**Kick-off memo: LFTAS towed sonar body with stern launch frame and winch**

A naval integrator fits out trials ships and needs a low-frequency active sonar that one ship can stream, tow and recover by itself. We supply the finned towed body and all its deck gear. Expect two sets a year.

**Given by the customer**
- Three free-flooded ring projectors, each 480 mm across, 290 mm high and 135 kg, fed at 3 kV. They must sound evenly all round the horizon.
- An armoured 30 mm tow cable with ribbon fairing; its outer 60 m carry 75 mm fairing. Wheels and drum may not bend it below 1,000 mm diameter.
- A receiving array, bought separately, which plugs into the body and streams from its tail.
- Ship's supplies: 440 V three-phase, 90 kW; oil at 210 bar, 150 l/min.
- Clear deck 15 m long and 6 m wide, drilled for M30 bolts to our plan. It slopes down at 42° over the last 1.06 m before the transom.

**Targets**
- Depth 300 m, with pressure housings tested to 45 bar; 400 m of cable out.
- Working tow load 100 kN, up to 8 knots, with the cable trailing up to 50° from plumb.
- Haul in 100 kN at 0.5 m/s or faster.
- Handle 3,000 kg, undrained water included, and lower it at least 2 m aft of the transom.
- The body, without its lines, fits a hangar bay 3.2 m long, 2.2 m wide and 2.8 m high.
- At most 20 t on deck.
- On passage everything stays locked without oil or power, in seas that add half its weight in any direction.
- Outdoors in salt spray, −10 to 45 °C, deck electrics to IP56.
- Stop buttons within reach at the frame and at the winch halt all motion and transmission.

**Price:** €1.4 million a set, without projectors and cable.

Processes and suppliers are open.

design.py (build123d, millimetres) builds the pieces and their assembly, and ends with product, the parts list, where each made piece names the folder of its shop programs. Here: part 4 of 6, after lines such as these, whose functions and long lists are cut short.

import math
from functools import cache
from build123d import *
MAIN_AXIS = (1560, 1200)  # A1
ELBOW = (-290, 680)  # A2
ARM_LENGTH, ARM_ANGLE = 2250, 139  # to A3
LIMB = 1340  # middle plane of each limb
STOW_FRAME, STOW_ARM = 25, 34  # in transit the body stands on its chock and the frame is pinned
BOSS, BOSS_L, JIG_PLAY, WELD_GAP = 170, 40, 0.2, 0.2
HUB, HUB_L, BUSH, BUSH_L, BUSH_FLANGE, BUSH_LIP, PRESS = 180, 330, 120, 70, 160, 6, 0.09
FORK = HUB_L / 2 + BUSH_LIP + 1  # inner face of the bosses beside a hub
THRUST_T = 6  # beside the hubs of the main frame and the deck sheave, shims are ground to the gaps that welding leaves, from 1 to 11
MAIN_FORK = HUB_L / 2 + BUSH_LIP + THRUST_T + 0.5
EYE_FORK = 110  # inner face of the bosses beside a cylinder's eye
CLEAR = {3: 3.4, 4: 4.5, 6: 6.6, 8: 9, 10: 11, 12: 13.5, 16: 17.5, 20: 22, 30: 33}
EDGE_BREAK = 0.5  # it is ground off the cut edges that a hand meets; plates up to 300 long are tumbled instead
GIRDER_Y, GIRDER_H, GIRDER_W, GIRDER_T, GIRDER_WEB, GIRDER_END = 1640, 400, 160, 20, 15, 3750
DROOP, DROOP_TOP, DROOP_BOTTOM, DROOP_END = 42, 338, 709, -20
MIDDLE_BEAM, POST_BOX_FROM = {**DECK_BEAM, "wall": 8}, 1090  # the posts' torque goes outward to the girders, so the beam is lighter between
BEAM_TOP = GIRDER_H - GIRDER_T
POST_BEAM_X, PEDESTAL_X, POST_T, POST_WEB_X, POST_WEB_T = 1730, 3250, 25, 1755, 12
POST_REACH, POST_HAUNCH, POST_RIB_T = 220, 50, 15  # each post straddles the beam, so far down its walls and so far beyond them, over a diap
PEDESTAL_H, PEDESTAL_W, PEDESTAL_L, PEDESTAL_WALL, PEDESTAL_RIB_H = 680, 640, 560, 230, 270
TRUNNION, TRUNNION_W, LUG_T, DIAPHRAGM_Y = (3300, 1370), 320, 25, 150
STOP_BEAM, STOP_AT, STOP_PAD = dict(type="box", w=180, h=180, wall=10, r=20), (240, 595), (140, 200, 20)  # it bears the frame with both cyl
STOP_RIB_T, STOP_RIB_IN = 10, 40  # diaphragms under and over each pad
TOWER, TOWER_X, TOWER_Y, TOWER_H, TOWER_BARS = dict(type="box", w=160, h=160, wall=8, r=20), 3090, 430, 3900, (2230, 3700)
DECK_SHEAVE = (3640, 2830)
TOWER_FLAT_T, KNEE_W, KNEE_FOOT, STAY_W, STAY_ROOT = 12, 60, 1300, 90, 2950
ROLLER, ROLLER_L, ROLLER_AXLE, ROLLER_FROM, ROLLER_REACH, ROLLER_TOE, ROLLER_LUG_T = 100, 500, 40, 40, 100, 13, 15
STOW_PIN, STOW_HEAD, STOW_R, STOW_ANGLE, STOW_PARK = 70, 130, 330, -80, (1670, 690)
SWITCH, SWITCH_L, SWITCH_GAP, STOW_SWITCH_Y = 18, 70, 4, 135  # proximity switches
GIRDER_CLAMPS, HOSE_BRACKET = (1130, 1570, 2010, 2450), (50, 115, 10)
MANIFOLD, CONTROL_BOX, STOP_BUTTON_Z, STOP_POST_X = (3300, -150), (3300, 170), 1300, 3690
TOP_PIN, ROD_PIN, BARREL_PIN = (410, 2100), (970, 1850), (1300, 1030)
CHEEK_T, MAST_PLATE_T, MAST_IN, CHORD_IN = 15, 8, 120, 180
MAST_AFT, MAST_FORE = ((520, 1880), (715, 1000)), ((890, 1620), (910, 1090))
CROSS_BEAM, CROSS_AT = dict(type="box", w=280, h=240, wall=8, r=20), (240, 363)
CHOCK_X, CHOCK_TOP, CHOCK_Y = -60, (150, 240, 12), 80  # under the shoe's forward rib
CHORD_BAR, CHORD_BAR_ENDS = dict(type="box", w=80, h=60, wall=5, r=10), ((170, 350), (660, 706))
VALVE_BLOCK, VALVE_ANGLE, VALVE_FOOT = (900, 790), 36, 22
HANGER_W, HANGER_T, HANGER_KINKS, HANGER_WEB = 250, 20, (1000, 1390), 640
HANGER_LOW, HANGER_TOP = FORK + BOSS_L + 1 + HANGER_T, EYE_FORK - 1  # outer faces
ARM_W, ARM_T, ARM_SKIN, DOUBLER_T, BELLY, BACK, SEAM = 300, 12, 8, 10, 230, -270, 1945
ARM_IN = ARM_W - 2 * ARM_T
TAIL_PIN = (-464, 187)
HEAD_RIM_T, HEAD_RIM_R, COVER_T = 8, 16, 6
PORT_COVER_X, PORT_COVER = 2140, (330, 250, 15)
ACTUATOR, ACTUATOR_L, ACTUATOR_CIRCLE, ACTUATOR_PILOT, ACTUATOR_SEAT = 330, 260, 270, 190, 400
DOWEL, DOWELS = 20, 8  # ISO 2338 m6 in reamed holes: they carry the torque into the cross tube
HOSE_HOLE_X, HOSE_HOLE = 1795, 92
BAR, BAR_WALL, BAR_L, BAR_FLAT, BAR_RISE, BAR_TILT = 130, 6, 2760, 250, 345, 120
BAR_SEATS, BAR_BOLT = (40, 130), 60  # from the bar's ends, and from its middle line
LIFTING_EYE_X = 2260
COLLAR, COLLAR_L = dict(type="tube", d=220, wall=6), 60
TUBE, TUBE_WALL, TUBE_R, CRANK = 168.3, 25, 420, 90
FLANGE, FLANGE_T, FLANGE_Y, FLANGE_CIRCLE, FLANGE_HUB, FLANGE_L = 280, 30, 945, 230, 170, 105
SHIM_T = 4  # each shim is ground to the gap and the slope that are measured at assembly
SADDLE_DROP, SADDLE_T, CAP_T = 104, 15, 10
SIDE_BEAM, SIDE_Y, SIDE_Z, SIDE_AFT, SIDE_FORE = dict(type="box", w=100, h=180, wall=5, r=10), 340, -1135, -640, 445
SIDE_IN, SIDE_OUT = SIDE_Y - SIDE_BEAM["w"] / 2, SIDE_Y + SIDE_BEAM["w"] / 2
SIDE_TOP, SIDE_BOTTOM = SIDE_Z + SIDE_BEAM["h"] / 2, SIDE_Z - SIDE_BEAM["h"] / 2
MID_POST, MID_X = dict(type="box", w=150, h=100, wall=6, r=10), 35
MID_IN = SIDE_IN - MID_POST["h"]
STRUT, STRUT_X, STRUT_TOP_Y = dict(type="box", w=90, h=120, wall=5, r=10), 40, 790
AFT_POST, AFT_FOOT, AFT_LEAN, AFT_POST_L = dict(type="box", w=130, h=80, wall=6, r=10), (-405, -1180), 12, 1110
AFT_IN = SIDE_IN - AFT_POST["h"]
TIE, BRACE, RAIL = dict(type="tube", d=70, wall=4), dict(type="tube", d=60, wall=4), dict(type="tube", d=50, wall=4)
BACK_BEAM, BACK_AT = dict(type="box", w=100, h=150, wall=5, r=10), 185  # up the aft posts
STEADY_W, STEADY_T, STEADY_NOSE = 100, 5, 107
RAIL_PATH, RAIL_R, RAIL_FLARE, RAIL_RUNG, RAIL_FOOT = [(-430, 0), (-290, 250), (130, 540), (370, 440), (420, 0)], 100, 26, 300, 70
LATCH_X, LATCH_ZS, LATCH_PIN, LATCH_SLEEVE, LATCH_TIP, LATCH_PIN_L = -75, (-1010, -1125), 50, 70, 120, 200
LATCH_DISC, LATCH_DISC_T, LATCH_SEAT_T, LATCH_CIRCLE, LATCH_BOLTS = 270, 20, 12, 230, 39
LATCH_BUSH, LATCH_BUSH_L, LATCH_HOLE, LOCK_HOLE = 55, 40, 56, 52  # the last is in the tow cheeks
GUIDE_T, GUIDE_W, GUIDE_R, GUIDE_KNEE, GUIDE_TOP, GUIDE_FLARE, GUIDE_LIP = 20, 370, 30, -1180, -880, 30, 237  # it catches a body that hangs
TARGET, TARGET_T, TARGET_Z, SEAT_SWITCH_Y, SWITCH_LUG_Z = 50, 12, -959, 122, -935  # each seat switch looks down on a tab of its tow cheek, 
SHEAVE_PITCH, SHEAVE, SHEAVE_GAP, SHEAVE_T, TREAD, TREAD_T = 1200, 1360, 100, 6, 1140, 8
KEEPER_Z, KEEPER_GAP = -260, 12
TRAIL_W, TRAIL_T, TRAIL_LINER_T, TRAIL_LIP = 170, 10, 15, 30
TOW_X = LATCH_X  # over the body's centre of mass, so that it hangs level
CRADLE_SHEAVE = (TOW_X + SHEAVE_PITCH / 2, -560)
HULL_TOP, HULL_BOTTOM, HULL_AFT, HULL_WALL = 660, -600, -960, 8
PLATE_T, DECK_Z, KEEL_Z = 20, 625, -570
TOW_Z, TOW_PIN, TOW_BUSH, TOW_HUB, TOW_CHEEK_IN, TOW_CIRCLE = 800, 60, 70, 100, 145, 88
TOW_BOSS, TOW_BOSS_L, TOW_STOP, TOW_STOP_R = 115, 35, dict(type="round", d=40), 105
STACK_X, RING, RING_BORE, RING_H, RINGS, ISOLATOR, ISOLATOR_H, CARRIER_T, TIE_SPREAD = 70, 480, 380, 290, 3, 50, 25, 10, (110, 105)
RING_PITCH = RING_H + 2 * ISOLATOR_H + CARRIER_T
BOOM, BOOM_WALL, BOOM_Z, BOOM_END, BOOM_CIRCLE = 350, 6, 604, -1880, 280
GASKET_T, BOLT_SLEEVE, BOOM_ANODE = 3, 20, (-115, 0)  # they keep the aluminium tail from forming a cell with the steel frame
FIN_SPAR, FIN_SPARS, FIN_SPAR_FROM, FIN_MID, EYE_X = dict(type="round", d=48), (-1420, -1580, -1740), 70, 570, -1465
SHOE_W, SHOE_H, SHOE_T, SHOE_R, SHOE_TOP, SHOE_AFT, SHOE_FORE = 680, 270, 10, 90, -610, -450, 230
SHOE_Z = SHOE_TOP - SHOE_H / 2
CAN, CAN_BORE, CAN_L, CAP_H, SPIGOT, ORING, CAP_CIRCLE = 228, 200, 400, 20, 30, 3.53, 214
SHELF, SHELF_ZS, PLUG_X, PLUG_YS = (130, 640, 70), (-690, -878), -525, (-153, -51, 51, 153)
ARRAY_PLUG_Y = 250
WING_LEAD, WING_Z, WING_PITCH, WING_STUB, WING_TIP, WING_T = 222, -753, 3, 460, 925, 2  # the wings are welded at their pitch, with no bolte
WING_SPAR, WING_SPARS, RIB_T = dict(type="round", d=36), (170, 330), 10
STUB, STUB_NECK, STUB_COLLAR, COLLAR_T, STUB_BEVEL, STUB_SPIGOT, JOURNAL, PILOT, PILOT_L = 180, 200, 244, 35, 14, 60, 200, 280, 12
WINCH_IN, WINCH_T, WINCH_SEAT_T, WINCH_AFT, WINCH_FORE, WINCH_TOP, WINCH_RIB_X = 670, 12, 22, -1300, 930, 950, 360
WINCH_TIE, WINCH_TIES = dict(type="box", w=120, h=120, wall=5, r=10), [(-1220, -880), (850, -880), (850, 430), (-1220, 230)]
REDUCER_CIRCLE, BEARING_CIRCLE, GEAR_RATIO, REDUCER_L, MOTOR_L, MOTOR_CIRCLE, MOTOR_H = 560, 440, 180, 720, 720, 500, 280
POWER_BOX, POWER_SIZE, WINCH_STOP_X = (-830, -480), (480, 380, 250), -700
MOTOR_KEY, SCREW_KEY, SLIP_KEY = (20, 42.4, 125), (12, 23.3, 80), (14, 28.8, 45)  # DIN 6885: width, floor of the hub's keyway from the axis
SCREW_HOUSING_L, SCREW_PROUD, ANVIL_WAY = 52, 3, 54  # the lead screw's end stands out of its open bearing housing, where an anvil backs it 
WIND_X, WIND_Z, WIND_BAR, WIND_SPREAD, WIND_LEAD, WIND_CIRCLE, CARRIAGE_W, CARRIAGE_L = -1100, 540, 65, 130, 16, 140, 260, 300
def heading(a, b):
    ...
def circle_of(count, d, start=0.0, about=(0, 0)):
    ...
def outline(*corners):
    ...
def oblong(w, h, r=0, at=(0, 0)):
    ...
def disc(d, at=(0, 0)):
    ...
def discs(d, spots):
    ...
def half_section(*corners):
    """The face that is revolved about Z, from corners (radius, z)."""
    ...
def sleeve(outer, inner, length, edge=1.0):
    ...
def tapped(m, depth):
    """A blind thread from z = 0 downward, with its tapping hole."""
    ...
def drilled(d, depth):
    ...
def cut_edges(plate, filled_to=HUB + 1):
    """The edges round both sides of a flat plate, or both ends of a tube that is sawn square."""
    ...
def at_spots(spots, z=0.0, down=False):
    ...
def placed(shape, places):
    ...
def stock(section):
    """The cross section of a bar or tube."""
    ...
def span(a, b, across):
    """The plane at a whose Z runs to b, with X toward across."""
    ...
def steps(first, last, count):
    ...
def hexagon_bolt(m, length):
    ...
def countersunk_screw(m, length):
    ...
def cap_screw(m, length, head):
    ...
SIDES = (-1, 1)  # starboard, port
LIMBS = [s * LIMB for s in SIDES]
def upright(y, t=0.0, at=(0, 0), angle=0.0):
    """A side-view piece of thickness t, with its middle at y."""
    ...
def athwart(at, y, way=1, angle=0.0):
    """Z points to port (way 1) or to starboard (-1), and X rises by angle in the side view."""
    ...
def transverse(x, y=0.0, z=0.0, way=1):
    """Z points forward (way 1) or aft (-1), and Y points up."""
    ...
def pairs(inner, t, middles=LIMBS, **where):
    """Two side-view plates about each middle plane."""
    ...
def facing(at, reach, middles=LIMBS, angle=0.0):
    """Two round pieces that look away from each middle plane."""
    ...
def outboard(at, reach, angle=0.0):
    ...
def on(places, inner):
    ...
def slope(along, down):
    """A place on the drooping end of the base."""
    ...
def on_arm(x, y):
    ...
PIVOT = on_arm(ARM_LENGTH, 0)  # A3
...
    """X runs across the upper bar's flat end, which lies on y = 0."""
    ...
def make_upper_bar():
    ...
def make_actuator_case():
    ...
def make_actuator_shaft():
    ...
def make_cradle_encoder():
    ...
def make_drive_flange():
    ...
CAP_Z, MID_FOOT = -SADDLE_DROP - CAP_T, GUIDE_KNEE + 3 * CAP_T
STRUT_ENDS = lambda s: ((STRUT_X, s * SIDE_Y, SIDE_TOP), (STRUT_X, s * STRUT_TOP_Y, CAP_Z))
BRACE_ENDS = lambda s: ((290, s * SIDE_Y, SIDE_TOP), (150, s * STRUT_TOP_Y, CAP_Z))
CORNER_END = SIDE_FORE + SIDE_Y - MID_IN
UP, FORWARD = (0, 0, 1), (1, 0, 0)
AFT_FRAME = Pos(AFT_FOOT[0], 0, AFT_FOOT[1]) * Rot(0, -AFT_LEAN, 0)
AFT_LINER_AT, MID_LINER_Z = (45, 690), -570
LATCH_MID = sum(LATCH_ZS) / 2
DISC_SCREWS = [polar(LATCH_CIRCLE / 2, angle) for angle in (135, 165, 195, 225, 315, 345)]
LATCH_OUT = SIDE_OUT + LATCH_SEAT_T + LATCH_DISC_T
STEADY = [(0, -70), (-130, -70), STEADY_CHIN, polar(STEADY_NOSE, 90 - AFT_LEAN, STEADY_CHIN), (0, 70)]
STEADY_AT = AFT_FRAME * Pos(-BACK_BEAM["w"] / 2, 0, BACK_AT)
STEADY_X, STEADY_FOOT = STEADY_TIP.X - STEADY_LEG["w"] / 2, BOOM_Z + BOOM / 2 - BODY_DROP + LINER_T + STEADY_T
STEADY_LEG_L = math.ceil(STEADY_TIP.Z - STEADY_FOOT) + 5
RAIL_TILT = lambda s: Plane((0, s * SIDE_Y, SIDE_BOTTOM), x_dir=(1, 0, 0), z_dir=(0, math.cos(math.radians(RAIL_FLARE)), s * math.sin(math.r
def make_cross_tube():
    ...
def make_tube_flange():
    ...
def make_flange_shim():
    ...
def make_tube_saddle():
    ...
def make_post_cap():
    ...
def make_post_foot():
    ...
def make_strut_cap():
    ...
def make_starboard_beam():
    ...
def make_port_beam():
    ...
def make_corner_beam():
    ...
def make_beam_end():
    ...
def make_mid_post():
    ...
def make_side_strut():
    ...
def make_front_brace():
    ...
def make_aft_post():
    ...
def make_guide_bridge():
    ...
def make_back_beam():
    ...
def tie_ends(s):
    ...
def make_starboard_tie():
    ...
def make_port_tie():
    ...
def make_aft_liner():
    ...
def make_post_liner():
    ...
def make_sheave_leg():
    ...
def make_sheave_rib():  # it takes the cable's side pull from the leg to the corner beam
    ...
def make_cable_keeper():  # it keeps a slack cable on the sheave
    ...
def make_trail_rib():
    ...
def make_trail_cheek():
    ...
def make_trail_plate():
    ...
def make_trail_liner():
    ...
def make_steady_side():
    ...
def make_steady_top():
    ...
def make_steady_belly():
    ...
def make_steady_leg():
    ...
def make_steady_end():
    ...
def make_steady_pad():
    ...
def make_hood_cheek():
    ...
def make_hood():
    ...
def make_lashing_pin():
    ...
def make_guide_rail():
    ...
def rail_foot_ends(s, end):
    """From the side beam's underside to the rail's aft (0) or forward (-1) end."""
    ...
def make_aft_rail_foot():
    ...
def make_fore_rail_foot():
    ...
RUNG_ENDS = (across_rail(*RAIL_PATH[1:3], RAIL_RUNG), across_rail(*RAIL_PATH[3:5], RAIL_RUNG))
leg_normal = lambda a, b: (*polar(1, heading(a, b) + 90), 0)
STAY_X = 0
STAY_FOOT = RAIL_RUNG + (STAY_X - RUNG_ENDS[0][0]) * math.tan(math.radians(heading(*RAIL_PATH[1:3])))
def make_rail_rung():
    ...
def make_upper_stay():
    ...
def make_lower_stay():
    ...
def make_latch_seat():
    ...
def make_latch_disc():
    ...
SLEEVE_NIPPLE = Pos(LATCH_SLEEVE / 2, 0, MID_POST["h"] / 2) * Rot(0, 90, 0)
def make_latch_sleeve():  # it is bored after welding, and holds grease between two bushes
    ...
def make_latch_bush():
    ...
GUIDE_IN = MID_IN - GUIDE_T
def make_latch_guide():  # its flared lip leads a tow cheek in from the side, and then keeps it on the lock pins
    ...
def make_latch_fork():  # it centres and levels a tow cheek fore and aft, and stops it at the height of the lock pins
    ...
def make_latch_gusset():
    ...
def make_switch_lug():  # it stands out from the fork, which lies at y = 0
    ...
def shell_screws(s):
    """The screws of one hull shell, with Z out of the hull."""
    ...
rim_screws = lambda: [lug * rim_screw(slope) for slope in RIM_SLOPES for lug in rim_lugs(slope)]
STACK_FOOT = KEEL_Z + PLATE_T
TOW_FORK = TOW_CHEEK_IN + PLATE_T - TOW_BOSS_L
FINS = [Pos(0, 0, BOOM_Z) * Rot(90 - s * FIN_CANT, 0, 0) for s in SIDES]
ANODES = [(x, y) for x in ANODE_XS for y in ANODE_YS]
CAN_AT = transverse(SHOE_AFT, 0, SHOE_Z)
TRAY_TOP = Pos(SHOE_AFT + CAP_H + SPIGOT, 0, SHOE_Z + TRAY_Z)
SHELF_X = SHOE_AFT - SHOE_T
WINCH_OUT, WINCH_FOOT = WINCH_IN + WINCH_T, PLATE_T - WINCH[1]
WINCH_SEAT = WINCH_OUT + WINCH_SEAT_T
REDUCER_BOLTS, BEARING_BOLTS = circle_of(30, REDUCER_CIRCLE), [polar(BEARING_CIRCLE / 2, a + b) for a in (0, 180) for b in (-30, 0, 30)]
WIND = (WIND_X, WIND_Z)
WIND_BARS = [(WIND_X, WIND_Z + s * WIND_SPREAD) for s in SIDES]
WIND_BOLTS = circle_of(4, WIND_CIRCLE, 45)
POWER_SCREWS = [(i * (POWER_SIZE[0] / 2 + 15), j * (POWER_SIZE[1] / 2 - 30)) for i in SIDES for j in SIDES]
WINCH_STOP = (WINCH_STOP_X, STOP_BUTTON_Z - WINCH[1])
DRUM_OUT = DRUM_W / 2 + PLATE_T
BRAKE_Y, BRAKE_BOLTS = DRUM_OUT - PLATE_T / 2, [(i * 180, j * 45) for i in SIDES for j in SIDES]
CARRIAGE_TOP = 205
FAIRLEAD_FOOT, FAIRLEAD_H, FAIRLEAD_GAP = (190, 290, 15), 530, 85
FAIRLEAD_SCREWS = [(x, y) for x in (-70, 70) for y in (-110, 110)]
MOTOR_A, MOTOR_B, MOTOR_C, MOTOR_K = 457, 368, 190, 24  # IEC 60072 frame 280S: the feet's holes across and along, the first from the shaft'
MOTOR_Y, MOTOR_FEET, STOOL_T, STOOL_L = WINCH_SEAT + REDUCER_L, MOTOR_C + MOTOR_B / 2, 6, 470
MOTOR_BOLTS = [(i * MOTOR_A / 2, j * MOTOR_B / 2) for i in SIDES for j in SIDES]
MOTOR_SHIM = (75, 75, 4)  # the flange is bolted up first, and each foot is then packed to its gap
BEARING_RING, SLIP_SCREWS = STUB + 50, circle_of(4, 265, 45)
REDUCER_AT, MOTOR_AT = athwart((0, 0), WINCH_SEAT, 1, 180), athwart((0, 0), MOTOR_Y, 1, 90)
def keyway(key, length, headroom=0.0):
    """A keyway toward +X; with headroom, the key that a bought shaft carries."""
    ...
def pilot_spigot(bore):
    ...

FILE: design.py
def make_slip_ring_stator():
    with BuildPart() as part:
        revolve(half_section((25.05, 0), (150, 0), (150, 15), (100, 15), (100, 330), (0, 330), (0, 290), (25.05, 290)))
        extrude(discs(CLEAR[12], SLIP_SCREWS), 15, mode=Mode.SUBTRACT)
    return part.part


def make_slip_ring_rotor():
    with BuildPart() as part:
        revolve(half_section((0, -70), (25.01, -70), (25.01, -10), (25, -10), (25, 289.9), (0, 289.9)))
        add(Pos(0, 0, -68) * keyway(SLIP_KEY, SLIP_KEY[2], 0.3))
    return part.part


def make_reducer_case():
    with BuildPart() as part:
        revolve(half_section((130.05, 0), (310, 0), (310, 30), (245, 30), (245, 420), (190, 460), (190, REDUCER_L - 30), (275, REDUCER_L - 30), (275, REDUCER_L), (50.05, REDUCER_L), (50.05, 300), (130.05, 300)))
        revolve(pilot_spigot(260.1))
        extrude(discs(CLEAR[20], REDUCER_BOLTS), 30, mode=Mode.SUBTRACT)
        extrude([Pos(0, 0, REDUCER_L) * hole for hole in discs(16, circle_of(8, MOTOR_CIRCLE, 22.5))], -30, mode=Mode.SUBTRACT)
    return part.part


def make_reducer_output():
    with BuildPart() as part:
        revolve(half_section((STUB / 2, 1), (130, 1), (130, 299.9), (30.05, 299.9), (30.05, 240), (0, 240), (0, JOURNAL + 2), (STUB / 2, JOURNAL + 2)))
    return part.part


def make_reducer_input():
    with BuildPart() as part:
        revolve(half_section((0, 240.5), (30, 240.5), (30, 300.1), (50, 300.1), (50, REDUCER_L - 1), (37.5, REDUCER_L - 1), (37.5, REDUCER_L - 142), (0, REDUCER_L - 142)))
        add(REDUCER_AT.inverse() * MOTOR_AT * Pos(0, 0, -142) * keyway(MOTOR_KEY, 142), mode=Mode.SUBTRACT)
    return part.part


def make_motor_stator():
    with BuildPart() as part:
        revolve(half_section((40.05, 0), (275, 0), (275, 20), (205, 20), (205, MOTOR_L), (40.05, MOTOR_L), (40.05, MOTOR_L - 90), (141, MOTOR_L - 90), (141, 90), (40.05, 90)))
        extrude([Pos(0, 0, 130) * Rot(0, 0, a) * oblong(30, 8, at=(212, 0)) for a in range(0, 360, 15)], MOTOR_L - 160)
        extrude(Pos(0, 0, 180) * oblong(130, 240, 10, (265, 0)), 240)
        extrude(Pos(0, 0, MOTOR_FEET) * outline((-190, -70), (-190, 70), (30 - MOTOR_H, 130), (30 - MOTOR_H, 285), (-MOTOR_H, 285), (-MOTOR_H, -285), (30 - MOTOR_H, -285), (30 - MOTOR_H, -130)), STOOL_L / 2 - 15, both=True)
        extrude([Plane.YZ.offset(-MOTOR_H) * disc(MOTOR_K, (x, MOTOR_FEET + y)) for x, y in MOTOR_BOLTS], 30, mode=Mode.SUBTRACT)
        extrude(discs(CLEAR[16], circle_of(8, MOTOR_CIRCLE, 22.5)), 20, mode=Mode.SUBTRACT)
    return part.part


def make_motor_shim():
    """Its slot opens toward -X."""
    with BuildPart() as part:
        extrude(oblong(*MOTOR_SHIM[:2], 5) - disc(CLEAR[20]) - oblong(MOTOR_SHIM[0], CLEAR[20], at=(-MOTOR_SHIM[0] / 2, 0)), MOTOR_SHIM[2])
    return part.part


def make_motor_rotor():
    with BuildPart() as part:
        revolve(half_section((0, -140), (37.51, -140), (37.51, 0), (40, 0), (40, 90.1), (140, 90.1), (140, MOTOR_L - 90.1), (40, MOTOR_L - 90.1), (40, MOTOR_L + 130), (0, MOTOR_L + 130)))
        add(Pos(0, 0, -135) * keyway(MOTOR_KEY, MOTOR_KEY[2], 0.4))
    return part.part


def make_winch_brake():
    with BuildPart() as part:
        revolve(half_section((40.05, MOTOR_L), (180, MOTOR_L), (180, MOTOR_L + 130), (40.05, MOTOR_L + 130)))
    return part.part


def make_winch_encoder():
    with BuildPart() as part:
        revolve(half_section((41, MOTOR_L + 130), (60, MOTOR_L + 130), (60, MOTOR_L + 190), (0, MOTOR_L + 190), (0, MOTOR_L + 131), (41, MOTOR_L + 131)))
    return part.part


GUIDE_BAR = dict(type="round", d=WIND_BAR)
TUBE_NIPPLE = Pos(45, 0, CARRIAGE_L / 2) * Rot(0, 90, 0)


def make_guide_bar():
    with BuildPart() as part:
        extrude(stock(GUIDE_BAR), 2 * WINCH_IN)
        add(placed(tapped(20, 45), [Pos(0, 0, 2 * WINCH_IN), Rot(180, 0, 0)]), mode=Mode.SUBTRACT)
    return part.part


def make_carriage_plate():
    with BuildPart() as part:
        extrude(outline((-75, -200, 40), (75, -200, 40), (75, CARRIAGE_TOP), (-75, CARRIAGE_TOP)) - discs(90 + WELD_GAP, [(0, -WIND_SPREAD), (0, WIND_SPREAD)]) - disc(76) - discs(10, circle_of(4, 98, 45)), PLATE_T)
        chamfer(cut_edges(part), EDGE_BREAK)
    return part.part


def make_carriage_tube():
    with BuildPart() as part:
        revolve(sleeve(90, WIND_BAR + 5, CARRIAGE_L))
        add(TUBE_NIPPLE * drilled(10, 13), mode=Mode.SUBTRACT)
    return part.part


def make_carriage_top():
    with BuildPart() as part:
        extrude(oblong(*FAIRLEAD_FOOT) - discs(12, FAIRLEAD_SCREWS), PLATE_T)
    return part.part


def make_guide_bush():
    with BuildPart() as part:
        revolve(sleeve(WIND_BAR + 5.08, WIND_BAR + 0.2, 40, 0.5))
    return part.part


def make_lead_screw():
    tail, nose = -WINCH_OUT - SCREW_HOUSING_L - SCREW_PROUD, WINCH_OUT + 100
    with BuildPart() as part:
        revolve(half_section((0, tail), (19, tail), (20.01, tail + 1), (20.01, -WINCH_OUT), (25, -WINCH_OUT), (25, WINCH_OUT), (20.01, WINCH_OUT), (20.01, nose - 1), (19, nose), (0, nose)))
        add(Pos(0, 0, WINCH_OUT + 15) * keyway(SCREW_KEY, SCREW_KEY[2], 0.3))
    return part.part


def make_lead_nut():
    with BuildPart() as part:
        revolve(half_section((25.05, -100), (37.5, -100), (37.5, 0), (60, 0), (60, 10), (25.05, 10)))
        extrude(discs(CLEAR[10], circle_of(4, 98, 45)), 10, mode=Mode.SUBTRACT)
    return part.part


def make_screw_bearing_housing():
    with BuildPart() as part:
        extrude(oblong(130, 130, 14) - discs(CLEAR[12], WIND_BOLTS) - disc(60.1), 15)
        revolve(half_section((30.05, 15), (52, 15), (52, SCREW_HOUSING_L), (ANVIL_WAY / 2, SCREW_HOUSING_L), (ANVIL_WAY / 2, 46), (30.05, 46)))
    return part.part


def make_screw_bearing_ring():
    with BuildPart() as part:
        revolve(Pos(0, 0, 1) * sleeve(60, 40, 44.9))
    return part.part


def make_wind_motor_case():
    with BuildPart() as part:
        extrude(oblong(130, 130, 14) - discs(CLEAR[12], WIND_BOLTS) - disc(60.1), 15)
        revolve(half_section((30.05, 15), (56, 15), (56, 130), (80, 150), (80, 400), (45, 400), (45, 450), (0, 450), (0, 120), (30.05, 120)))
    return part.part


def make_wind_motor_shaft():
    with BuildPart() as part:
        revolve(half_section((20, 1), (30, 1), (30, 119.9), (0, 119.9), (0, 102), (20, 102)))
        add(keyway(SCREW_KEY, 102), mode=Mode.SUBTRACT)
    return part.part


def make_roller_fairlead():
    y = FAIRLEAD_GAP / 2 + 45
    with BuildPart() as part:
        extrude(oblong(*FAIRLEAD_FOOT) - discs(CLEAR[12], FAIRLEAD_SCREWS), 15)
        extrude(discs(90, [(0, -y), (0, y)]), FAIRLEAD_H)
        extrude([Plane.XZ * disc(40, (0, z)) for z in (40, FAIRLEAD_H - 25)], y, both=True)
        extrude(Pos(0, 0, FAIRLEAD_H) * oblong(70, 2 * y + 70, 15), 12)
    return part.part

# ---- Valves and controls on deck
def make_valve_manifold():
    with BuildPart() as part:
        extrude(oblong(260, 220, 8) - discs(CLEAR[12], MANIFOLD_SCREWS), 20)
        extrude(oblong(180, 220), 130)
        extrude([Pos(0, 0, 130) * oblong(110, 44, 4, (0, y)) for y in steps(-81, 81, 4)], 60)
        extrude([Plane.YZ * disc(38, (y, 160)) for y in steps(-81, 81, 4)], 120, both=True)
    return part.part


def make_control_box():
    with BuildPart() as part:
        extrude(oblong(260, 220, 8) - discs(CLEAR[12], MANIFOLD_SCREWS), 20)
        extrude(oblong(180, 220, 10), 170)
    return part.part


def make_power_box():
    wide, high, deep = POWER_SIZE
    with BuildPart() as part:
        extrude(oblong(wide + 70, high, 8) - discs(CLEAR[12], POWER_SCREWS), 20)
        extrude(oblong(wide - 10, high, 10), deep)
    return part.part


def make_holding_valve():
    with BuildPart() as part:
        extrude(oblong(300, 250, 8) - discs(CLEAR[12], VALVE_SCREWS), VALVE_FOOT)
        extrude([oblong(300, 160, 8, (-60, 0)), oblong(130, 160, 8, (185, 0))], 130)
        extrude(oblong(300, 100, at=(60, 0)), 90)
    return part.part


def make_stop_station():
    with BuildPart() as part:
        extrude(oblong(68, 68, 5), 53)
        extrude(discs(CLEAR[4], STOP_SCREWS), 3, mode=Mode.SUBTRACT)
        extrude([Pos(0, 0, 3) * hole for hole in discs(9, STOP_SCREWS)], 50, mode=Mode.SUBTRACT)
    return part.part


def make_stop_button():
    with BuildPart() as part:
        revolve(half_section((0, 53), (14.75, 53), (14.75, 78), (20, 78), (20, 92, 6), (0, 92)))
    return part.part


# ---- Screws and dowels
def make_flange_dowel():
    r, length = DOWEL / 2, 2 * FLANGE_T
    with BuildPart() as part:
        revolve(half_section((0, 0), (r - 2, 0), (r, 2), (r, length - 2), (r - 2, length), (0, length)))
    return part.part


def make_port_screw():
    return hexagon_bolt(8, 25)


def make_actuator_bolt():
    return hexagon_bolt(20, 65)


def make_motor_bolt():
    return hexagon_bolt(20, 70)


def make_cover_screw():
    return hexagon_bolt(10, 16)


def make_flange_screw():
    return hexagon_bolt(10, 30)


def make_pin_screw():
    return hexagon_bolt(12, 35)


def make_flange_bolt():
    return hexagon_bolt(16, 60)


def make_boom_bolt():
    return hexagon_bolt(16, 40)


def make_gear_bolt():
    return hexagon_bolt(20, 50)


def make_shoe_bolt():
    return hexagon_bolt(20, 90)


def make_shell_screw():
    return countersunk_screw(8, 25)


def make_hull_screw():
    with BuildPart() as part:
        revolve(half_section((0, 4.4), (0, -25), (4, -25), (4, 0), (7, 0), (7, 1), (5.5, 4.4, 3)))
        extrude(Pos(0, 0, 4.4) * outline(*circle_of(6, 5.8)), -2.6, mode=Mode.SUBTRACT)
    return part.part


def make_fairing_screw():
    return make_hull_screw()


def make_liner_screw():
    return countersunk_screw(6, 30)


def make_wing_screw():
    return countersunk_screw(12, 35)


def make_canister_screw():
    return cap_screw(6, 45, 10)


def make_blind_cap_screw():
    return cap_screw(6, 35, 10)


def make_tray_screw():
    return cap_screw(6, 12, 10)


def make_station_screw():
    return cap_screw(4, 10, 7)


def make_board_screw():
    return cap_screw(3, 8, 5.5)


def make_bar_screw():
    return hexagon_bolt(12, 30)


COPIES = {}  # piece: [(name of the copy, its body, its place, its shape)]


def put(make, **bodies):
    """The copies of one piece, at the places that are given for each body."""
    name, piece = make.__name__[5:].replace("_", " ").capitalize(), make()
    where = [(body.replace("_", " "), place) for body, places in bodies.items() for place in places]
    COPIES[name] = [(f"{name}-{k}", body, DECK * place, DECK * place * piece) for k, (body, place) in enumerate(where, 1)]
    return [copy[3] for copy in COPIES[name]]


if __name__ == "__main__":
    middle = lambda a, b: ((a[0] + b[0]) / 2, (a[1] + b[1]) / 2)
    lying = lambda a, b, y: Plane((middle(a, b)[0], y, middle(a, b)[1]), x_dir=(b[0] - a[0], 0, b[1] - a[1]), z_dir=(a[1] - b[1], 0, b[0] - a[0])).location
    in_cradle, in_body, in_winch = (lambda places, frame=frame: on([frame], places) for frame in (CRADLE, BODY, DRUM_AT))
    apart = lambda body, places: {f"{body} {k}": [place] for k, place in enumerate(places, 1)}
    turned = lambda s: Rot(0, 0, 90 - 90 * s)
    screws = lambda places, spots, z: on(places, at_spots(spots, z))
    tail_pin, tow = on_arm(*TAIL_PIN), (TOW_X, TOW_Z)
    cradle_sheave = (PIVOT[0] + CRADLE_SHEAVE[0], PIVOT[1] + CRADLE_SHEAVE[1])
    arm = dict(at=ELBOW, angle=ARM_ANGLE)
    arms = [upright(y, **arm) for y in LIMBS]
    hangers = [upright(y, 0, ELBOW, heading(ELBOW, TOP_PIN)) for y in LIMBS]
    droop = Rot(0, -DROOP, 0)
    stop_pads = [Pos(slope(*STOP_AT)[0], y, slope(*STOP_AT)[1]) * droop * Pos(0, 0, STOP_BEAM["h"] / 2) for y in LIMBS]
    valves = [athwart(VALVE_BLOCK, s * (LIMB + CHORD_IN + CHEEK_T), s, VALVE_ANGLE) for s in SIDES]
    manifold, control_box = ([Pos(*at, BEAM_TOP)] for at in (MANIFOLD, CONTROL_BOX))
    stop_posts = [Pos(STOP_POST_X, s * GIRDER_Y, GIRDER_H) * turned(s) for s in SIDES]
    stop_station = [athwart((STOP_POST_X, STOP_BUTTON_Z), s * (GIRDER_Y + CHORD_BAR["h"] / 2), s) for s in SIDES] + in_winch(facing(WINCH_STOP, WINCH_OUT, [0]))
    both_ways = lambda x, t: [transverse(x - s * t / 2, 0, 0, s) for s in SIDES]
    chock = Pos(CHOCK[0], 0, CHOCK[1]) * Rot(0, -STOW_FRAME, 0)
    chock_pad = [chock * Pos(0, 0, CHOCK_TOP[2])]
    stow_pins = outboard(STOW_PARK, BRACKET_IN + POST_T)
    stow_switches = [transverse(POST_WEB_X, s * (LIMB - STOW_SWITCH_Y), STOW_PARK[1]) for s in SIDES]
    rollers = [on_horn(s) * Pos(ROLLER_REACH, 0, ROLLER_FROM) for s in SIDES]
    main_pins = outboard(MAIN_AXIS, MAIN_FORK + BOSS_L) + [athwart(DECK_SHEAVE, MAIN_FORK + BOSS_L)]
    main_forks = lambda reach: facing(MAIN_AXIS, reach) + facing(DECK_SHEAVE, reach, [0])
    sheave_pin = [athwart(cradle_sheave, -FORK - BOSS_L, -1)]
    elbow_pins = outboard(ELBOW, HANGER_LOW, heading(ELBOW, TOP_PIN))
    frame_pins = [place for at in (TOP_PIN, ROD_PIN, BARREL_PIN) for place in outboard(at, EYE_FORK + BOSS_L)]
    tail_pins = outboard(tail_pin, EYE_FORK + BOSS_L)
    housings = [athwart(TRUNNION, y + s * HOUSING_IN, s, 90 + 90 * s) for y in LIMBS for s in SIDES]
    actuators = outboard(PIVOT, -ARM_IN / 2, ARM_ANGLE)
    shafts = outboard(PIVOT, -ARM_IN / 2)
    encoders = on(actuators, [Pos(0, 0, ACTUATOR_L)])
    drive_flanges = [athwart(PIVOT, s * FLANGE_Y, s) for s in SIDES]
    bar = upright(0, 0, BAR_AT, BAR_TILT - 90)
    aft_liners = in_cradle([AFT_FRAME * Pos(AFT_LINER_AT[0], s * AFT_IN, AFT_LINER_AT[1]) * Rot(90 * s, 0, 0) for s in SIDES])
    post_liners = in_cradle([Pos(MID_X, s * MID_IN, MID_LINER_Z) * Rot(90 * s, 0, 0) for s in SIDES])
    steady, steady_leg = CRADLE * STEADY_AT, CRADLE * Pos(STEADY_X, 0, STEADY_FOOT)
    steady_end = steady_leg * Rot(180, 0, 0)
    hubs = dict(frame=[upright(y, HUB_L, MAIN_AXIS) for y in LIMBS], arms=[upright(y, HUB_L, ELBOW) for y in LIMBS], deck_sheave=[upright(0, HUB_L, DECK_SHEAVE)], cradle_sheave=[upright(0, HUB_L, cradle_sheave)])
    on_belly = lambda *xs: on(arms, [Pos(x, BELLY, 0) * Rot(-90, 0, 0) for x in xs])
    PIPE_Y, PIPE_DOWN, CHORD_OUT = GIRDER_Y + 13, 278, LIMB + CHORD_IN + CHEEK_T  # the middle one of three pipes, on a girder and on a chord
    HOSE_Y = GIRDER_Y + (GIRDER_W + HOSE_BRACKET[1]) / 2  # and of the three hoses that they turn into
    port_covers = on_belly(PORT_COVER_X)
    rails = in_cradle([RAIL_TILT(s) for s in SIDES])
    latches, lock_pins = (in_cradle([athwart((LATCH_X, z), s * y, s) for s in SIDES for z in LATCH_ZS]) for y in (LATCH_OUT, LATCH_TIP))
    latch_sleeves = in_cradle([athwart((LATCH_X, z), s * MID_IN, s, 135) for s in SIDES for z in LATCH_ZS])
    disc_screws = in_cradle([athwart((LATCH_X + x, LATCH_MID + z), s * LATCH_OUT, s) for s in SIDES for x, z in DISC_SCREWS])
    tow_pin = in_body([athwart(tow, -TOW_FORK - TOW_BOSS_L, -1)])
    deck = BODY * Pos(0, 0, DECK_Z + PLATE_T)
    brace_clamps = {s: CRADLE * Plane(span(*BRACE_ENDS(s), FORWARD).location * Pos(0, 0, 330) * Rot(-90 * s, 0, 0)).offset(BRACE["d"] / 2).location for s in SIDES}
    trail = CRADLE * upright(0)
    hull_screws, fairing_screws = in_body(shell_screws(-1) + shell_screws(1)), in_body(rim_screws())
    bulkhead = [BODY * transverse(HULL_AFT, 0, BOOM_Z)]
    boom_frames = in_body([transverse(x, 0, BOOM_Z) for x in (STEADY_X - RIB_T / 2, *(x + FIN_SPAR["d"] / 2 for x in FIN_SPARS))])
    ring_feet = [STACK_FOOT + ISOLATOR_H + k * RING_PITCH for k in range(RINGS)]
    fins = in_body(FINS)
    can, tray = BODY * CAN_AT, BODY * TRAY_TOP
    caps = [can, can * Pos(0, 0, CAN_L + 2 * CAP_H) * Rot(0, 180, 0)]
    shoe_end = BODY * transverse(SHOE_AFT, 0, SHOE_Z, -1)
    guard = [BODY * transverse(SHELF_X - SHELF[0], 0, (sum(SHELF_ZS) + SHOE_T) / 2, -1)]
    sockets = in_body(at_spots([(PLUG_X, y) for y in (*PLUG_YS, ARRAY_PLUG_Y)], SHELF_ZS[0] + SHOE_T))
    anodes = in_body(at_spots(ANODES, SHOE_TOP - SHOE_H, True)) + [boom_frames[-1] * Pos(*BOOM_ANODE, 0) * Rot(0, 0, 90) * Rot(180, 0, 0)]
    end_plates = {s: BODY * athwart((WING_LEAD, WING_Z), s * WING_TIP, s, -WING_PITCH + 90 + 90 * s) for s in SIDES}
    reducer, bearing = DRUM_AT * REDUCER_AT, DRUM_AT * athwart((0, 0), -WINCH_SEAT, -1)
    motor, slip_ring = DRUM_AT * MOTOR_AT, bearing * Pos(0, 0, JOURNAL + 20)
    wind_motor, screw_bearing = (DRUM_AT * athwart(WIND, s * WINCH_OUT, s) for s in (1, -1))
    power_box = [DRUM_AT * athwart(POWER_BOX, WINCH_OUT)]
    lead_nut = DRUM_AT * athwart(WIND, CARRIAGE_W / 2)
    fairlead = DRUM_AT * Pos(WIND_X, 0, WIND_Z + CARRIAGE_TOP + PLATE_T)
    carriage_tubes = in_winch([upright(0, CARRIAGE_L, at, 180) for at in WIND_BARS])
    tie_ends_at = in_winch([place for at in WINCH_TIES for place in facing(at, WINCH_IN - PLATE_T, [0])])
    dead_end = DRUM_AT * athwart((0, 0), -DRUM_OUT, -1)
    drum_brakes = in_winch([Pos(0, s * BRAKE_Y, WINCH_FOOT) for s in SIDES])
    motor_foot = [DRUM_AT * Pos(0, MOTOR_Y + MOTOR_FEET, -MOTOR_H)]
    cheek_middles = in_winch([upright(s * (WINCH_IN + WINCH_T / 2)) for s in SIDES])
    winch_feet = in_winch([Pos(0, s * (WINCH_IN + WINCH_T / 2), WINCH_FOOT - PLATE_T / 2) * Rot(90 - 90 * s, 0, 0) * Pos(0, 0, -PLATE_T / 2) for s in SIDES])

    assembly = Compound(children=[
        *put(make_girder_foot, base=[upright(s * GIRDER_Y) for s in SIDES]),  # Girder foot
        *put(make_girder_web, base=[upright(s * GIRDER_Y, GIRDER_WEB) for s in SIDES]),  # Girder web
        *put(make_girder_top, base=[upright(s * GIRDER_Y) for s in SIDES]),  # Girder top
        *put(make_deck_beam, base=[upright(0, 2 * POST_BOX_FROM, (POST_BEAM_X, GIRDER_H / 2))]),  # Deck beam
        *put(make_post_box, base=facing((POST_BEAM_X, GIRDER_H / 2), POST_BOX_FROM, [0])),  # Post box
        *put(make_beam_diaphragm, base=pairs(BRACKET_IN + (POST_T - POST_RIB_T) / 2, POST_RIB_T, at=(POST_BEAM_X, GIRDER_H / 2))),  # Beam diaphragm
        *put(make_pedestal_beam, base=[upright(0, 2 * DECK_BEAM_HALF, (PEDESTAL_X, GIRDER_H / 2))]),  # Pedestal beam
        *put(make_stop_beam, base=[upright(0, 2 * DECK_BEAM_HALF, slope(*STOP_AT), DROOP)]),  # Stop beam
        *put(make_stop_diaphragm, base=pairs(STOP_RIB_IN, STOP_RIB_T, at=slope(*STOP_AT), angle=DROOP)),  # Stop diaphragm
        *put(make_stop_pad, base=stop_pads, frame=chock_pad),  # Stop pad
        *put(make_pivot_post, base=pairs(BRACKET_IN, POST_T, at=MAIN_AXIS)),  # Pivot post
        *put(make_post_web, base=[transverse(POST_WEB_X - (1 + s) * POST_WEB_T / 2, s * LIMB, BEAM_TOP, s) for s in SIDES]),  # Post web
        *put(make_stow_switch, base=stow_switches),  # Stow switch
        *put(make_hose_bracket, base=[Pos(GIRDER_CLAMPS[0], s * HOSE_Y, GIRDER_H - HOSE_BRACKET[2]) for s in SIDES]),  # Hose bracket
        *put(make_pedestal_wall, base=[transverse(PEDESTAL_X + x - s * 7.5, s * LIMB, BEAM_TOP, s) for s in SIDES for x in (7.5 - PEDESTAL_WALL, PEDESTAL_WALL - 7.5)]),  # Pedestal wall
        *put(make_pedestal_side, base=[upright(s * (LIMB + PEDESTAL_W / 2 - 20), 15, (PEDESTAL_X, (PEDESTAL_H + GIRDER_H) / 2)) for s in SIDES]),  # Pedestal side
        *put(make_pedestal_diaphragm, base=pairs(DIAPHRAGM_Y - 7.5, 15, at=(PEDESTAL_X, (PEDESTAL_H + BEAM_TOP) / 2))),  # Pedestal diaphragm
        *put(make_pedestal_plate, base=[Pos(PEDESTAL_X, y, PEDESTAL_H) for y in LIMBS]),  # Pedestal plate
        *put(make_pedestal_web, base=[transverse(PEDESTAL_WEB_X, y, PEDESTAL_TOP) for y in LIMBS]),  # Pedestal web
        *put(make_pedestal_rib, base=[upright(y + d, 15, (PEDESTAL_WEB_X, PEDESTAL_TOP)) for y in LIMBS for d in PEDESTAL_RIBS]),  # Pedestal rib
        *put(make_trunnion_lug, base=[athwart(TRUNNION, y + s * LUG_IN, s, 90 + 90 * s) for y in LIMBS for s in SIDES]),  # Trunnion lug
        *put(make_trunnion_housing, base=housings),  # Trunnion housing
        *put(make_tower_post, base=[Pos(TOWER_X, s * TOWER_Y, BEAM_TOP) for s in SIDES]),  # Tower post
        *put(make_tower_cap, base=[Pos(TOWER_X, s * TOWER_Y, TOWER_H) for s in SIDES]),  # Tower cap
        *put(make_tower_gusset, base=pairs(TOWER["h"] / 2, TOWER_FLAT_T, [s * TOWER_Y for s in SIDES], at=(TOWER_X, BEAM_TOP))),  # Tower gusset
        *put(make_tower_bar, base=[upright(0, 2 * TOWER_IN, (TOWER_X, TOWER_BARS[0]))]),  # Tower bar
        *put(make_tower_knee, base=both_ways(TOWER_X, TOWER_FLAT_T)),  # Tower knee
        *put(make_tower_stub, base=facing((TOWER_X, TOWER_BARS[1]), BRACKET_IN, [0])),  # Tower stub
        *put(make_stub_end, base=facing((TOWER_X, TOWER_BARS[1]), BRACKET_IN - 5, [0])),  # Stub end
        *put(make_sheave_bracket, base=pairs(BRACKET_IN, 20, [0], at=DECK_SHEAVE)),  # Sheave bracket
        *put(make_cable_horn, base=both_ways(DECK_SHEAVE[0], 0)),  # Cable horn
        *put(make_roller_lug, base=[on_horn(s) * Pos(0, 0, ROLLER_FROM + z) for s in SIDES for z in (-1 - ROLLER_LUG_T, ROLLER_L + 1)]),  # Roller lug
        *put(make_roller_axle, base=rollers),  # Roller axle
        *put(make_horn_roller, **apart("horn roller", rollers)),  # Horn roller
        *put(make_tower_stay, base=[upright(s * TOWER_Y, TOWER_FLAT_T) for s in SIDES]),  # Tower stay
        *put(make_stop_post, base=stop_posts),  # Stop post
        *put(make_stop_post_cap, base=on(stop_posts, [Pos(0, 0, STOP_POST_L)])),  # Stop post cap
        *put(make_valve_manifold, base=manifold),  # Valve manifold
        *put(make_control_box, base=control_box),  # Control box
        *put(make_stop_station, base=stop_station),  # Stop station
        *put(make_stop_button, base=stop_station),  # Stop button
        *put(make_boss, base=main_forks(MAIN_FORK), frame=facing(ELBOW, FORK) + [place for at in (TOP_PIN, ROD_PIN, BARREL_PIN) for place in facing(at, EYE_FORK)], arms=facing(tail_pin, EYE_FORK), cradle=facing(cradle_sheave, FORK, [0])),  # Boss
        *put(make_hub, **hubs),  # Hub
        *put(make_grease_nipple, **{body: on(places, [NIPPLE_AT]) for body, places in hubs.items()}, carriage=on(carriage_tubes, [TUBE_NIPPLE]), cradle=on(latch_sleeves, [SLEEVE_NIPPLE])),  # Grease nipple
        *put(make_bush, frame=facing(MAIN_AXIS, HUB_L / 2), arms=facing(ELBOW, HUB_L / 2), deck_sheave=facing(DECK_SHEAVE, HUB_L / 2, [0]), cradle_sheave=facing(cradle_sheave, HUB_L / 2, [0]), base=on(housings, [Rot(180, 0, 0)])),  # Bush
        *put(make_thrust_shim, base=main_forks(MAIN_FORK - THRUST_T)),  # Thrust shim
        *put(make_main_pin, base=main_pins),  # Main pin
        *put(make_load_pin, cradle=sheave_pin),  # Load pin
        *put(make_elbow_pin, frame=elbow_pins),  # Elbow pin
        *put(make_cylinder_pin, frame=frame_pins, arms=tail_pins),  # Cylinder pin
        *put(make_stow_pin, base=stow_pins),  # Stow pin
        *put(make_sheave_cheek, deck_sheave=pairs(SHEAVE_GAP / 2, SHEAVE_T, [0], at=DECK_SHEAVE), cradle_sheave=pairs(SHEAVE_GAP / 2, SHEAVE_T, [0], at=cradle_sheave)),  # Sheave cheek
        *put(make_sheave_spoke, deck_sheave=on([upright(0, 0, DECK_SHEAVE)], SPOKE_PLACES), cradle_sheave=on([upright(0, 0, cradle_sheave)], SPOKE_PLACES)),  # Sheave spoke
        *put(make_sheave_tread, deck_sheave=[upright(0, SHEAVE_GAP, DECK_SHEAVE)], cradle_sheave=[upright(0, SHEAVE_GAP, cradle_sheave)]),  # Sheave tread
        *put(make_sheave_lining, deck_sheave=[upright(0, 0, DECK_SHEAVE)], cradle_sheave=[upright(0, 0, cradle_sheave)]),  # Sheave lining
        *put(make_mast_cheek, frame=pairs(MAST_IN, CHEEK_T)),  # Mast cheek
        *put(make_mast_back, frame=[lying(*MAST_AFT, y) for y in LIMBS]),  # Mast back
        *put(make_mast_front, frame=[lying(*MAST_FORE[::-1], y) for y in LIMBS]),  # Mast front
        *put(make_mast_cap, frame=[Pos(TOP_PIN[0], y, TOP_PIN[1] + 140) for y in LIMBS]),  # Mast cap
        *put(make_frame_pad, frame=pairs(MAST_IN + CHEEK_T, CHORD_IN - MAST_IN - CHEEK_T)),  # Frame pad
        *put(make_chord_cheek, frame=pairs(CHORD_IN, CHEEK_T)),  # Chord cheek
        *put(make_chord_bar, frame=[span(*[(x, s * (LIMB + CHORD_IN + CHEEK_T + CHORD_BAR["h"] / 2), z) for x, z in CHORD_BAR_ENDS], UP).location for s in SIDES]),  # Chord bar
        *put(make_chord_tie, frame=[upright(y, 2 * CHORD_IN, slope(*CROSS_AT), DROOP) for y in LIMBS]),  # Chord tie
        *put(make_tie_diaphragm, frame=pairs(STOP_RIB_IN, STOP_RIB_T, at=slope(*CROSS_AT), angle=DROOP)),  # Tie diaphragm
        *put(make_cross_beam, frame=[upright(0, 2 * (LIMB - CHORD_IN - CHEEK_T), slope(*CROSS_AT), DROOP)]),  # Cross beam
        *put(make_frame_gusset, frame=[Pos(slope(*CROSS_AT)[0], s * (LIMB - CHORD_IN - CHEEK_T), slope(*CROSS_AT)[1]) * droop * Pos(CROSS_BEAM["w"] / 2, 0, 0) * Plane((0, 0, s * 6), x_dir=(0, -s, 0), z_dir=(0, 0, s)).location * Pos(0, 0, -12) for s in SIDES]),  # Frame gusset
        *put(make_chock_cheek, frame=[upright(s * CHOCK_Y, CHEEK_T) for s in SIDES]),  # Chock cheek
        *put(make_chock_top, frame=[chock]),  # Chock top
        *put(make_hanger_flange, frame=on(hangers, [Rot(90, 0, 0), Rot(-90, 0, 0)])),  # Hanger flange
        *put(make_hanger_web, frame=on(hangers, [Rot(90, 0, 0) * Pos(0, 0, -6)])),  # Hanger web
        *put(make_hanger_rib, frame=on(hangers, [Plane((HANGER_RIB_X, HANGER_W / 4 + 3, 0), x_dir=(0, 1, 0), z_dir=(1, 0, 0)).location])),  # Hanger rib
        *put(make_holding_valve, frame=valves),  # Holding valve
        *put(make_main_barrel, **apart("main barrel", [upright(y, 0, TRUNNION, heading(TRUNNION, ROD_PIN)) for y in LIMBS])),  # Main barrel
        *put(make_main_rod, **apart("main rod", [upright(y, 0, ROD_PIN, heading(TRUNNION, ROD_PIN)) for y in LIMBS])),  # Main rod
        *put(make_elbow_barrel, **apart("elbow barrel", [upright(y, 0, BARREL_PIN, heading(BARREL_PIN, tail_pin)) for y in LIMBS])),  # Elbow barrel
        *put(make_elbow_rod, **apart("elbow rod", [upright(y, 0, tail_pin, heading(BARREL_PIN, tail_pin)) for y in LIMBS])),  # Elbow rod
        *put(make_arm_inner_side, arms=[upright(s * (LIMB - (ARM_W - ARM_T) / 2), ARM_T, **arm) for s in SIDES]),  # Arm inner side
        *put(make_arm_outer_side, arms=[upright(s * (LIMB + (ARM_W - ARM_T) / 2), ARM_T, **arm) for s in SIDES]),  # Arm outer side
        *put(make_actuator_seat, arms=outboard(PIVOT, -ARM_W / 2 - PLATE_T, ARM_ANGLE)),  # Actuator seat
        *put(make_shaft_collar, arms=outboard(PIVOT, -ARM_W / 2 - PLATE_T - COLLAR_L)),  # Shaft collar
        *put(make_hose_grommet, arms=on_belly(HOSE_HOLE_X)),  # Hose grommet
        *put(make_pipe_clamp, base=[Pos(x, s * y, GIRDER_H) for s in SIDES for y, xs in ((PIPE_Y, GIRDER_CLAMPS), (HOSE_Y, GIRDER_CLAMPS[:1])) for x in xs], frame=[athwart(slope(along, PIPE_DOWN), s * CHORD_OUT, s, DROOP) for s in SIDES for along in (300, 650)], arms=on_belly(650, 1300), cradle=list(brace_clamps.values())),  # Pipe clamp
        *put(make_arm_back, arms=on(arms, [Pos(0, BACK, 0) * Rot(-90, 0, 0)])),  # Arm back
        *put(make_arm_belly, arms=[place * Pos(0, BELLY - (1 + s) * ARM_SKIN / 2, 0) * Rot(-90 * s, 0, 0) for s, place in zip(SIDES, arms)]),  # Arm belly
        *put(make_arm_bulkhead, arms=on(arms, [transverse(x, (BELLY + BACK) / 2) for x in (200, SEAM - ARM_SKIN)])),  # Arm bulkhead
        *put(make_arm_doubler, arms=pairs(ARM_W / 2, DOUBLER_T, **arm)),  # Arm doubler
        *put(make_head_rim, arms=arms),  # Head rim
        *put(make_lifting_eye, arms=[upright(s * (LIMB + 70), ARM_T, on_arm(LIFTING_EYE_X, BACK), ARM_ANGLE + 180) for s in SIDES]),  # Lifting eye
        *put(make_bar_seat, arms=[upright(s * (BAR_L / 2 - y), 20, BAR_AT, BAR_TILT - 90) for s in SIDES for y in BAR_SEATS]),  # Bar seat
        *put(make_head_cover, arms=[upright(s * (LIMB + (ARM_W + COVER_T) / 2), COVER_T, **arm) for s in SIDES]),  # Head cover
        *put(make_arm_hatch, arms=[upright(s * (LIMB + (ARM_W + COVER_T) / 2), COVER_T, **arm) for s in SIDES]),  # Arm hatch
        *put(make_port_cover, arms=port_covers),  # Port cover
        *put(make_upper_bar, arms=[bar * Pos(0, 0, -BAR_L / 2)]),  # Upper bar
        *put(make_actuator_case, arms=actuators),  # Actuator case
        *put(make_cradle_encoder, arms=encoders),  # Cradle encoder
        *put(make_actuator_shaft, cradle=shafts),  # Actuator shaft
        *put(make_drive_flange, cradle=drive_flanges),  # Drive flange
        *put(make_cross_tube, cradle=[CRADLE * transverse(0)]),  # Cross tube
        *put(make_tube_flange, cradle=facing(PIVOT, FLANGE_Y - SHIM_T - FLANGE_T, [0])),  # Tube flange
        *put(make_flange_shim, cradle=facing(PIVOT, FLANGE_Y - SHIM_T, [0])),  # Flange shim
        *put(make_tube_saddle, cradle=in_cradle(pairs(27, SADDLE_T, [s * (MID_IN + SIDE_IN) / 2 for s in SIDES], at=(0, CRANK)) + pairs(35, SADDLE_T, [s * STRUT_TOP_Y for s in SIDES]))),  # Tube saddle
        *put(make_post_cap, cradle=in_cradle([Pos(0, s * (MID_IN + SIDE_IN) / 2, CRANK + CAP_Z) for s in SIDES])),  # Post cap
        *put(make_strut_cap, cradle=in_cradle([Pos(0, s * STRUT_TOP_Y, CAP_Z) for s in SIDES])),  # Strut cap

        *put(make_starboard_beam, cradle=[CRADLE * transverse(SIDE_AFT, -SIDE_Y, SIDE_Z)]),  # Starboard beam
        *put(make_port_beam, cradle=[CRADLE * transverse(SIDE_AFT, SIDE_Y, SIDE_Z)]),  # Port beam
        *put(make_corner_beam, cradle=in_cradle([Pos(0, 0, SIDE_Z) * Rot(90 - 90 * s, 0, 0) * span((SIDE_FORE, SIDE_Y, 0), (CORNER_END, MID_IN, 0), (0, 1, 0)).location for s in SIDES])),  # Corner beam
        *put(make_beam_end, cradle=in_cradle([transverse(SIDE_AFT, s * SIDE_Y, SIDE_Z, -1) for s in SIDES])),  # Beam end
        *put(make_mid_post, cradle=in_cradle([Pos(MID_X, s * (MID_IN + SIDE_IN) / 2, MID_FOOT) * turned(-s) for s in SIDES])),  # Mid post
        *put(make_post_foot, cradle=in_cradle([Pos(MID_X, s * (MID_IN + SIDE_IN) / 2, MID_FOOT - CAP_T) for s in SIDES])),  # Post foot
        *put(make_side_strut, cradle=in_cradle([span(*STRUT_ENDS(s), UP).location for s in SIDES])),  # Side strut
        *put(make_front_brace, cradle=in_cradle([span(*BRACE_ENDS(s), UP).location for s in SIDES])),  # Front brace
        *put(make_aft_post, cradle=in_cradle([AFT_FRAME * Pos(0, s * (AFT_IN + SIDE_IN) / 2, 0) * turned(-s) for s in SIDES])),  # Aft post
        *put(make_guide_bridge, cradle=[CRADLE * AFT_FRAME * Pos(0, 0, AFT_POST_L)]),  # Guide bridge
        *put(make_back_beam, cradle=[CRADLE * AFT_FRAME * upright(0, 2 * AFT_IN, (0, BACK_AT))]),  # Back beam
        *put(make_starboard_tie, cradle=[CRADLE * span(*tie_ends(-1), (0, 1, 0)).location]),  # Starboard tie
        *put(make_port_tie, cradle=[CRADLE * span(*tie_ends(1), (0, 1, 0)).location]),  # Port tie
        *put(make_sheave_leg, cradle=in_cradle(pairs(MID_IN - 12, 12, [0]))),  # Sheave leg
        *put(make_sheave_rib, cradle=in_cradle(both_ways(CRADLE_SHEAVE[0], PLATE_T))),  # Sheave rib
        *put(make_cable_keeper, cradle=[CRADLE * Pos(0, 0, KEEPER_Z - CAP_T / 2)]),  # Cable keeper
        *put(make_trail_rib, cradle=[CRADLE * upright(0, TRAIL_T)]),  # Trail rib
        *put(make_trail_plate, cradle=[trail]),  # Trail plate
        *put(make_trail_cheek, cradle=in_cradle(pairs(TRAIL_W / 2, TRAIL_T, [0]))),  # Trail cheek
        *put(make_trail_liner, cradle=[trail]),  # Trail liner
        *put(make_aft_liner, cradle=aft_liners),  # Aft liner
        *put(make_post_liner, cradle=post_liners),  # Post liner
        *put(make_steady_side, cradle=on([steady], pairs(STEADY_W / 2 - STEADY_T, STEADY_T, [0]))),  # Steady side
        *put(make_steady_top, cradle=[steady * lying(STEADY[4], STEADY[3], 0)]),  # Steady top
        *put(make_steady_belly, cradle=[steady * upright(0)]),  # Steady belly
        *put(make_steady_leg, cradle=[steady_leg]),  # Steady leg
        *put(make_steady_end, cradle=[steady_end, steady_leg * Pos(0, 0, STEADY_LEG_L)]),  # Steady end
        *put(make_steady_pad, cradle=[steady_end * Pos(0, 0, STEADY_T)]),  # Steady pad
        *put(make_hood_cheek, cradle=in_cradle(pairs(SIDE_BEAM["w"] / 2 - 15, 5, [s * SIDE_Y for s in SIDES]))),  # Hood cheek
        *put(make_hood, cradle=in_cradle([upright(s * SIDE_Y) for s in SIDES])),  # Hood
        *put(make_lashing_pin, cradle=in_cradle([Pos(-565, s * SIDE_Y, SIDE_TOP) for s in SIDES])),  # Lashing pin
        *put(make_guide_rail, cradle=rails),  # Guide rail
        *put(make_aft_rail_foot, cradle=in_cradle([span(*rail_foot_ends(s, 0), UP).location for s in SIDES])),  # Aft rail foot
        *put(make_fore_rail_foot, cradle=in_cradle([span(*rail_foot_ends(s, -1), UP).location for s in SIDES])),  # Fore rail foot
        *put(make_rail_rung, cradle=on(rails, [span(*RUNG_ENDS, leg_normal(*RAIL_PATH[1:3])).location])),  # Rail rung
        *put(make_upper_stay, cradle=[rail * Plane((STAY_X, 0, 0), x_dir=(0, 0, -s), z_dir=(0, 1, 0)).location for s, rail in zip(SIDES, rails)]),  # Upper stay
        *put(make_lower_stay, cradle=on(rails, [span((STAY_X, RAIL_RUNG + RAIL["d"] / 2, 0), (STAY_X, STAY_FOOT, 0), FORWARD).location])),  # Lower stay
        *put(make_latch_seat, cradle=in_cradle(pairs(SIDE_OUT, LATCH_SEAT_T, [0], at=(LATCH_X, LATCH_MID)))),  # Latch seat
        *put(make_latch_disc, cradle=in_cradle(pairs(SIDE_OUT + LATCH_SEAT_T, LATCH_DISC_T, [0], at=(LATCH_X, LATCH_MID)))),  # Latch disc
        *put(make_latch_sleeve, cradle=latch_sleeves),  # Latch sleeve
        *put(make_latch_bush, cradle=on(latch_sleeves, [Pos(0, 0, z) for z in (1, MID_POST["h"] - LATCH_BUSH_L - 1)])),  # Latch bush
        *put(make_latch_fork, cradle=in_cradle(pairs(GUIDE_IN - PLATE_T, PLATE_T, [0], at=(LATCH_X, 0)))),  # Latch fork
        *put(make_latch_gusset, cradle=in_cradle(both_ways(LATCH_X - 130, PLATE_T))),  # Latch gusset
        *put(make_latch_guide, cradle=in_cradle([Plane((LATCH_X, s * GUIDE_IN, GUIDE_KNEE), x_dir=UP, z_dir=(-s, 0, 0)).location for s in SIDES])),  # Latch guide
        *put(make_switch_lug, cradle=in_cradle([Pos(LATCH_X, s * (GUIDE_IN - PLATE_T), SWITCH_LUG_Z) * turned(s) for s in SIDES])),  # Switch lug
